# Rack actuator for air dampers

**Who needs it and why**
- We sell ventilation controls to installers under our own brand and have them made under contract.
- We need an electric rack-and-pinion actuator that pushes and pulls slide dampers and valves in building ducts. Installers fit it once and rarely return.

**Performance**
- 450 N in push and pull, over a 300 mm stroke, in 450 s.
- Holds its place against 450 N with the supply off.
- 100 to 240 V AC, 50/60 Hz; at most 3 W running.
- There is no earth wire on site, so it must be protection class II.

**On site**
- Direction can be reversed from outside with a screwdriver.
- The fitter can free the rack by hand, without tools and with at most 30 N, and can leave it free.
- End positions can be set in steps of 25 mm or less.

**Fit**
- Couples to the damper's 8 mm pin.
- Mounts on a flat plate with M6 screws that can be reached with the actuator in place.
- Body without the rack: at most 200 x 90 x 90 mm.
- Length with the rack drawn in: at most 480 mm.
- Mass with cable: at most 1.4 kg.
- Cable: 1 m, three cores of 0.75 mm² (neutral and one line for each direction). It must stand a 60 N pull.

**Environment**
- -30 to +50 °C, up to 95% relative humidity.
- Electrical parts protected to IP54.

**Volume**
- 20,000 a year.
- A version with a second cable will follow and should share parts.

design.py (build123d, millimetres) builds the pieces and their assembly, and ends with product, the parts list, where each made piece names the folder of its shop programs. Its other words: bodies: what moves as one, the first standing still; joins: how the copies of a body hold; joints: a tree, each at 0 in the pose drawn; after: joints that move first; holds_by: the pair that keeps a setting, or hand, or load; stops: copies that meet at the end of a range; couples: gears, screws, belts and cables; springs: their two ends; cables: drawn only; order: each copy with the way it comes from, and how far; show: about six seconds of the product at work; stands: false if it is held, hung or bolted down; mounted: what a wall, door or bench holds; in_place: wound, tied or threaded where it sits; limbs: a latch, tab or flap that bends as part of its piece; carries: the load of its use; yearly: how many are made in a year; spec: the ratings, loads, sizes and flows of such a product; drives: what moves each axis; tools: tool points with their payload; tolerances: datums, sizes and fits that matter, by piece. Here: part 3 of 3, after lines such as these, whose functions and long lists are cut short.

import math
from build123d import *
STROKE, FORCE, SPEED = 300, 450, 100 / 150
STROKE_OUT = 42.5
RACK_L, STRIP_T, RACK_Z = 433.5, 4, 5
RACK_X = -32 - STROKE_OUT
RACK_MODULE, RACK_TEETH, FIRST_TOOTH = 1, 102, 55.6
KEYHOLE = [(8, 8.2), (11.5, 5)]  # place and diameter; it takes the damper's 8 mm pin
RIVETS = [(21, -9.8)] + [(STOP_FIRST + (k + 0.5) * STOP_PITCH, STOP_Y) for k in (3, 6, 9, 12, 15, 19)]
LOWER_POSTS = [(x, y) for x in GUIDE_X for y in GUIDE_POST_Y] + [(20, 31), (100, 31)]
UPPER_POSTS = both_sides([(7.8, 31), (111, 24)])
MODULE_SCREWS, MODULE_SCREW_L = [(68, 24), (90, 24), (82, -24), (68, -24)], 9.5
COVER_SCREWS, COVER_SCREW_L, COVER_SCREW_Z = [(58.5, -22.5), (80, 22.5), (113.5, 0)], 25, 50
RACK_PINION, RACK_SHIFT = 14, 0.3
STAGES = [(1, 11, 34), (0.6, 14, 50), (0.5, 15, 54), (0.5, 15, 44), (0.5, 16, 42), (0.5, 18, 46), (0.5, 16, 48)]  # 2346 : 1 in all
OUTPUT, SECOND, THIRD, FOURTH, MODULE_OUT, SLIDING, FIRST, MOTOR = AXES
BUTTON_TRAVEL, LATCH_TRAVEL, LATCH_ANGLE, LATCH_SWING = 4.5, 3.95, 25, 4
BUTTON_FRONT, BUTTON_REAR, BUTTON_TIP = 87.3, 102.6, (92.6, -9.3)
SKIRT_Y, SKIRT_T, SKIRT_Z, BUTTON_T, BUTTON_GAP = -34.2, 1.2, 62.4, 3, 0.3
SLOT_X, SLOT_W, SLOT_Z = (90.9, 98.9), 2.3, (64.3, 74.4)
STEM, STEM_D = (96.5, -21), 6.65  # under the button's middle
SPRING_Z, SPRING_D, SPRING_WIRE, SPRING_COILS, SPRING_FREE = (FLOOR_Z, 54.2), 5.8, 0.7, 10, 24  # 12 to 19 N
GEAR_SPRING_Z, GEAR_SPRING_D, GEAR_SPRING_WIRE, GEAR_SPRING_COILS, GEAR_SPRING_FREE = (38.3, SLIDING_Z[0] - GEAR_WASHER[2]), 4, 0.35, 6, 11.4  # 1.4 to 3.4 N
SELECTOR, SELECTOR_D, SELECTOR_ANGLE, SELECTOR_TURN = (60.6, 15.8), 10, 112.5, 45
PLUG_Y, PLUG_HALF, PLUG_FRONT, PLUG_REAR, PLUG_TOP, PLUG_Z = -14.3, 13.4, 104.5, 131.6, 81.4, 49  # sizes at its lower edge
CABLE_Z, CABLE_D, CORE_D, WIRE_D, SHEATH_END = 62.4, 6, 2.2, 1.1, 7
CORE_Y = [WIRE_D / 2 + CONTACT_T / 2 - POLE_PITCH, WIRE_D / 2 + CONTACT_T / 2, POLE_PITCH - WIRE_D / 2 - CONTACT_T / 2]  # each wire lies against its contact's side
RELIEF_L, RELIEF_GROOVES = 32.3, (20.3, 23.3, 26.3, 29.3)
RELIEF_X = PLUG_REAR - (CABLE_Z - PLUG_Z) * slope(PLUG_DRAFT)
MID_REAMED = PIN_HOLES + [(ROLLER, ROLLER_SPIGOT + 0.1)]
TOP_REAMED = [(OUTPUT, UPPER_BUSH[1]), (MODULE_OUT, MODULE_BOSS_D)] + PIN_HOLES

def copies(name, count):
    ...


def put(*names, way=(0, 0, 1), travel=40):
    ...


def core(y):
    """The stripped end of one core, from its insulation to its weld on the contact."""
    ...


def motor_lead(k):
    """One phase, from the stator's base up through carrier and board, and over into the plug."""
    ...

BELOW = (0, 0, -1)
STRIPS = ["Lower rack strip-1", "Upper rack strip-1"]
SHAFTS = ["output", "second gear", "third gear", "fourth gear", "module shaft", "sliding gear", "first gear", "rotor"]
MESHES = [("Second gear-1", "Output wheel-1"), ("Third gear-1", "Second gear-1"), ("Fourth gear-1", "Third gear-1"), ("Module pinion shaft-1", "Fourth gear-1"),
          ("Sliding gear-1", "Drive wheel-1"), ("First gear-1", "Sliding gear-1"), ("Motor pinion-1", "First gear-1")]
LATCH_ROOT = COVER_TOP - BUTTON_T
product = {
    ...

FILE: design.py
    "couples": [
        {"follows": "output", "drive": "stroke", "ratio": -360 / (math.pi * RACK_MODULE * RACK_PINION), "between": ["Output pinion shaft-1", "Lower rack strip-1"]},
        *[{"follows": SHAFTS[k + 1], "drive": SHAFTS[k], "ratio": -wheel_teeth / pinion_teeth, "between": list(MESHES[k])} for k, (_, pinion_teeth, wheel_teeth) in enumerate(STAGES)],
        {"follows": "roller", "drive": "stroke", "between": ["Backing roller-1", "Lower rack strip-1"], "friction": True},
    ],
    "limbs": [{"name": "latch", "of": "Release button-1", "box": [[BUTTON_FRONT - 1, SKIRT_Y - 1, SKIRT_Z - 1], [BUTTON_REAR + 1, SKIRT_Y + SKIRT_T + 0.5, LATCH_ROOT - 0.1]],
               "at": [sum(SLOT_X) / 2, SKIRT_Y + SKIRT_T / 2, LATCH_ROOT], "axis": [1, 0, 0], "range": [-LATCH_SWING, LATCH_SWING], "after": {"release": BUTTON_TRAVEL}}],
    "springs": [{"copy": "Release spring-1", "from": ["frame", [*STEM, SPRING_Z[0]]], "to": ["release", [*STEM, SPRING_Z[1]]]},
                {"copy": "Gear spring-1", "from": ["frame", [*SLIDING, GEAR_SPRING_Z[0]]], "to": ["sliding gear", [*SLIDING, GEAR_SPRING_Z[1]]]}],
    # The driver's limit of 0.2 A gives 0.866 x 27.3 mN m/A x 0.2 A = 4.7 mN m. The greased train is half efficient, and seal and thrust faces take 0.2 mN m:
    # 450 N need 2.9 mN m to run and 4.1 to start against the detent, and the rack stalls at 750 N.
    # Without supply the motor's detent holds the rack: 450 N bring 0.65 to 0.87 mN m back to the rotor, at a friction of 0.1 to 0.06.
    "drives": [{"joint": "stroke", "by": ["Motor stator-1", "Motor rotor-1"], "rated": FORCE, "peak": 750, "speed": SPEED}],
    "tools": [{"on": "Upper rack strip-1", "at": [RACK_X + KEYHOLE[0][0], 0, RACK_Z + STRIP_T], "payload_kg": 0}],
    # Mains, 100 to 240 V AC, 7 VA: core 1 neutral, cores 2 and 3 line for out and in, through the three contacts to J1; each line has a fusible resistor and a varistor.
    # +12 V, 0.2 A, from the off-line converter U1: the three-phase driver U4, which feeds the motor through J2 and three leads.
    # +5 V, 10 mA, from U2: the controller U3, which reads both lines and the direction switch and stops the motor when it stalls.
    # There is no brake, encoder, limit switch or stop button: without line on core 2 or 3 the rack stands still.
    "cables": [
        {"d": CABLE_D, "finish": "#3b4443 rubber", "through": [["frame", [RELIEF_X + RELIEF_L + 3, PLUG_Y, CABLE_Z], [1, 0, 0]],
                                                              ["frame", [202.5, 0.5, CABLE_Z], [0.8, 0.6, 0]], ["frame", [227.5, 23, CABLE_Z], [0.5, 0.85, 0]],
                                                              ["frame", [236, 50, CABLE_Z], [0.1, 1, 0]]]},  # the rest of its 1 m
        *[{"d": WIRE_D, "finish": "copper", "through": core(y)} for y in CORE_Y],  # blue, brown, white
        *[{"d": 1, "finish": f"{colour} plastic", "through": motor_lead(k)} for k, colour in ((-1, "red"), (0, "yellow"), (1, "black"))],
    ],
    "order": [
        put("Base plate"), put(*copies("Lower post", len(LOWER_POSTS))), put("Lower bush", "Roller pin"), put("Backing roller"), put(*copies("Rack guide", 2)),
        # A comb holds the teeth of both strips in line while the rivets swell into their holes
        {"group": "rack", "steps": [put("Lower rack strip"), put("Upper rack strip"), put(*copies("Rack rivet", len(RIVETS)))]}, put("@rack"),
        {"group": "middle", "steps": [put("Middle plate"), put(*copies("Upper post", len(UPPER_POSTS))), put("Second gear pin", "Third gear pin", "Fourth gear pin")]}, put("@middle"),
        {"group": "output", "steps": [put("Output pinion shaft"), put("Output wheel")]}, put("@output"),
        put("Second gear"), put("Fourth gear"), put("Third gear"), put("Second gear spacer"),
        {"group": "top", "steps": [put("Top plate"), put("Upper bush", way=BELOW)]}, put("@top"),
        put("Gearbox shell", travel=50),
        {"group": "module", "steps": [
            put("Module base"), put("Shaft seal"), put("Module bush"), put("First gear pin", "Shift pin"), put("Module pinion shaft", way=BELOW),
            put("Shaft clip"), put("First gear"), put("Gear spring"), put("Gear washer"), put("Sliding gear"), put("Drive wheel"),
            put("Release spring"), put("Release slider"),
            {"group": "motor", "steps": [put("Motor stator", "Motor rotor"), put("Motor pinion", way=BELOW)]},
            {"group": "carrier", "steps": [put("Gear carrier"), put("@motor", way=BELOW), put(*copies("Motor screw", 2))]},
            put("@carrier"), put("Carrier screw"), put("Seam gasket"),
            {"group": "board", "steps": [put("Board"), put("Mains pin strip", "Motor socket"), put("Direction switch", "Direction switch rotor")]},
            put("@board"), put("Motor plug"), put("Selector"), put("Selector seal", "Button seal"), put("Cover"),
            *[put(*copies(name, len(COVER_SCREWS)), way=BELOW) for name in ("Sealing washer", "Cover screw")], put("Release button")]},
        put("@module"), put(*copies("Module screw", len(MODULE_SCREWS)), way=BELOW, travel=50), put("Plug gasket"),
        # The contacts are welded to the cores first, and go into the holder together with the cord
        {"group": "cord", "steps": [put("Mains cable"), {"put": ["Bend relief-1"], "in_place": "poured"}]},
        {"group": "plug", "steps": [put("Contact holder"), put("@cord"), put(*copies("Contact", 3)), put("Connector block")]},
        put("@plug"), put(*copies("Stop screw", 2)),
    ],
    "show": [{"move": {"stroke": STROKE - STROKE_OUT}, "seconds": 2.2, "steady": True}, {"move": {"direction": SELECTOR_TURN}, "seconds": 0.4},
             {"move": {"stroke": -STROKE_OUT}, "seconds": 2.4, "steady": True}, {"move": {"direction": 0}, "seconds": 0.3},
             {"move": {"stroke": 0}, "seconds": 0.5, "steady": True},
             *[{"move": move, "seconds": 0.25} for move in ({"release": BUTTON_TRAVEL}, {"latch": LATCH_SWING}, {"release": LATCH_TRAVEL}, {"release": BUTTON_TRAVEL}, {"latch": 0}, {"release": 0})]],
    "carries": [{"on": STRIPS, "newtons": FORCE, "way": [1, 0, 0]}],
    "tolerances": {
        "Middle plate": {"datums": [[20, 20, 0], [*SECOND, 1], [*FOURTH, 1]], "features": [{"at": [*place, 1], "size": "H7", "position": 0.08} for place, _ in MID_REAMED]},
        "Top plate": {"datums": [[20, 20, 0], [*SECOND, 1], [*FOURTH, 1]], "features": [{"at": [*place, 1], "size": "H7", "position": 0.08} for place, _ in TOP_REAMED]},
        "together": [["Middle plate", "Top plate"], ["Lower rack strip", "Upper rack strip"]],
    },
    "stands": False,
    "mounted": ["Base plate-1"],
    "spec": {"grams": 1215, "volts": 230, "watts": 3, "ip": 54, "celsius": [-30, 50], "ambient": 50,
             "work": [{"drive": "stroke", "by": "motor", "out": "stroke", "travel": STROKE, "newtons": FORCE, "rated": 720}]},
}
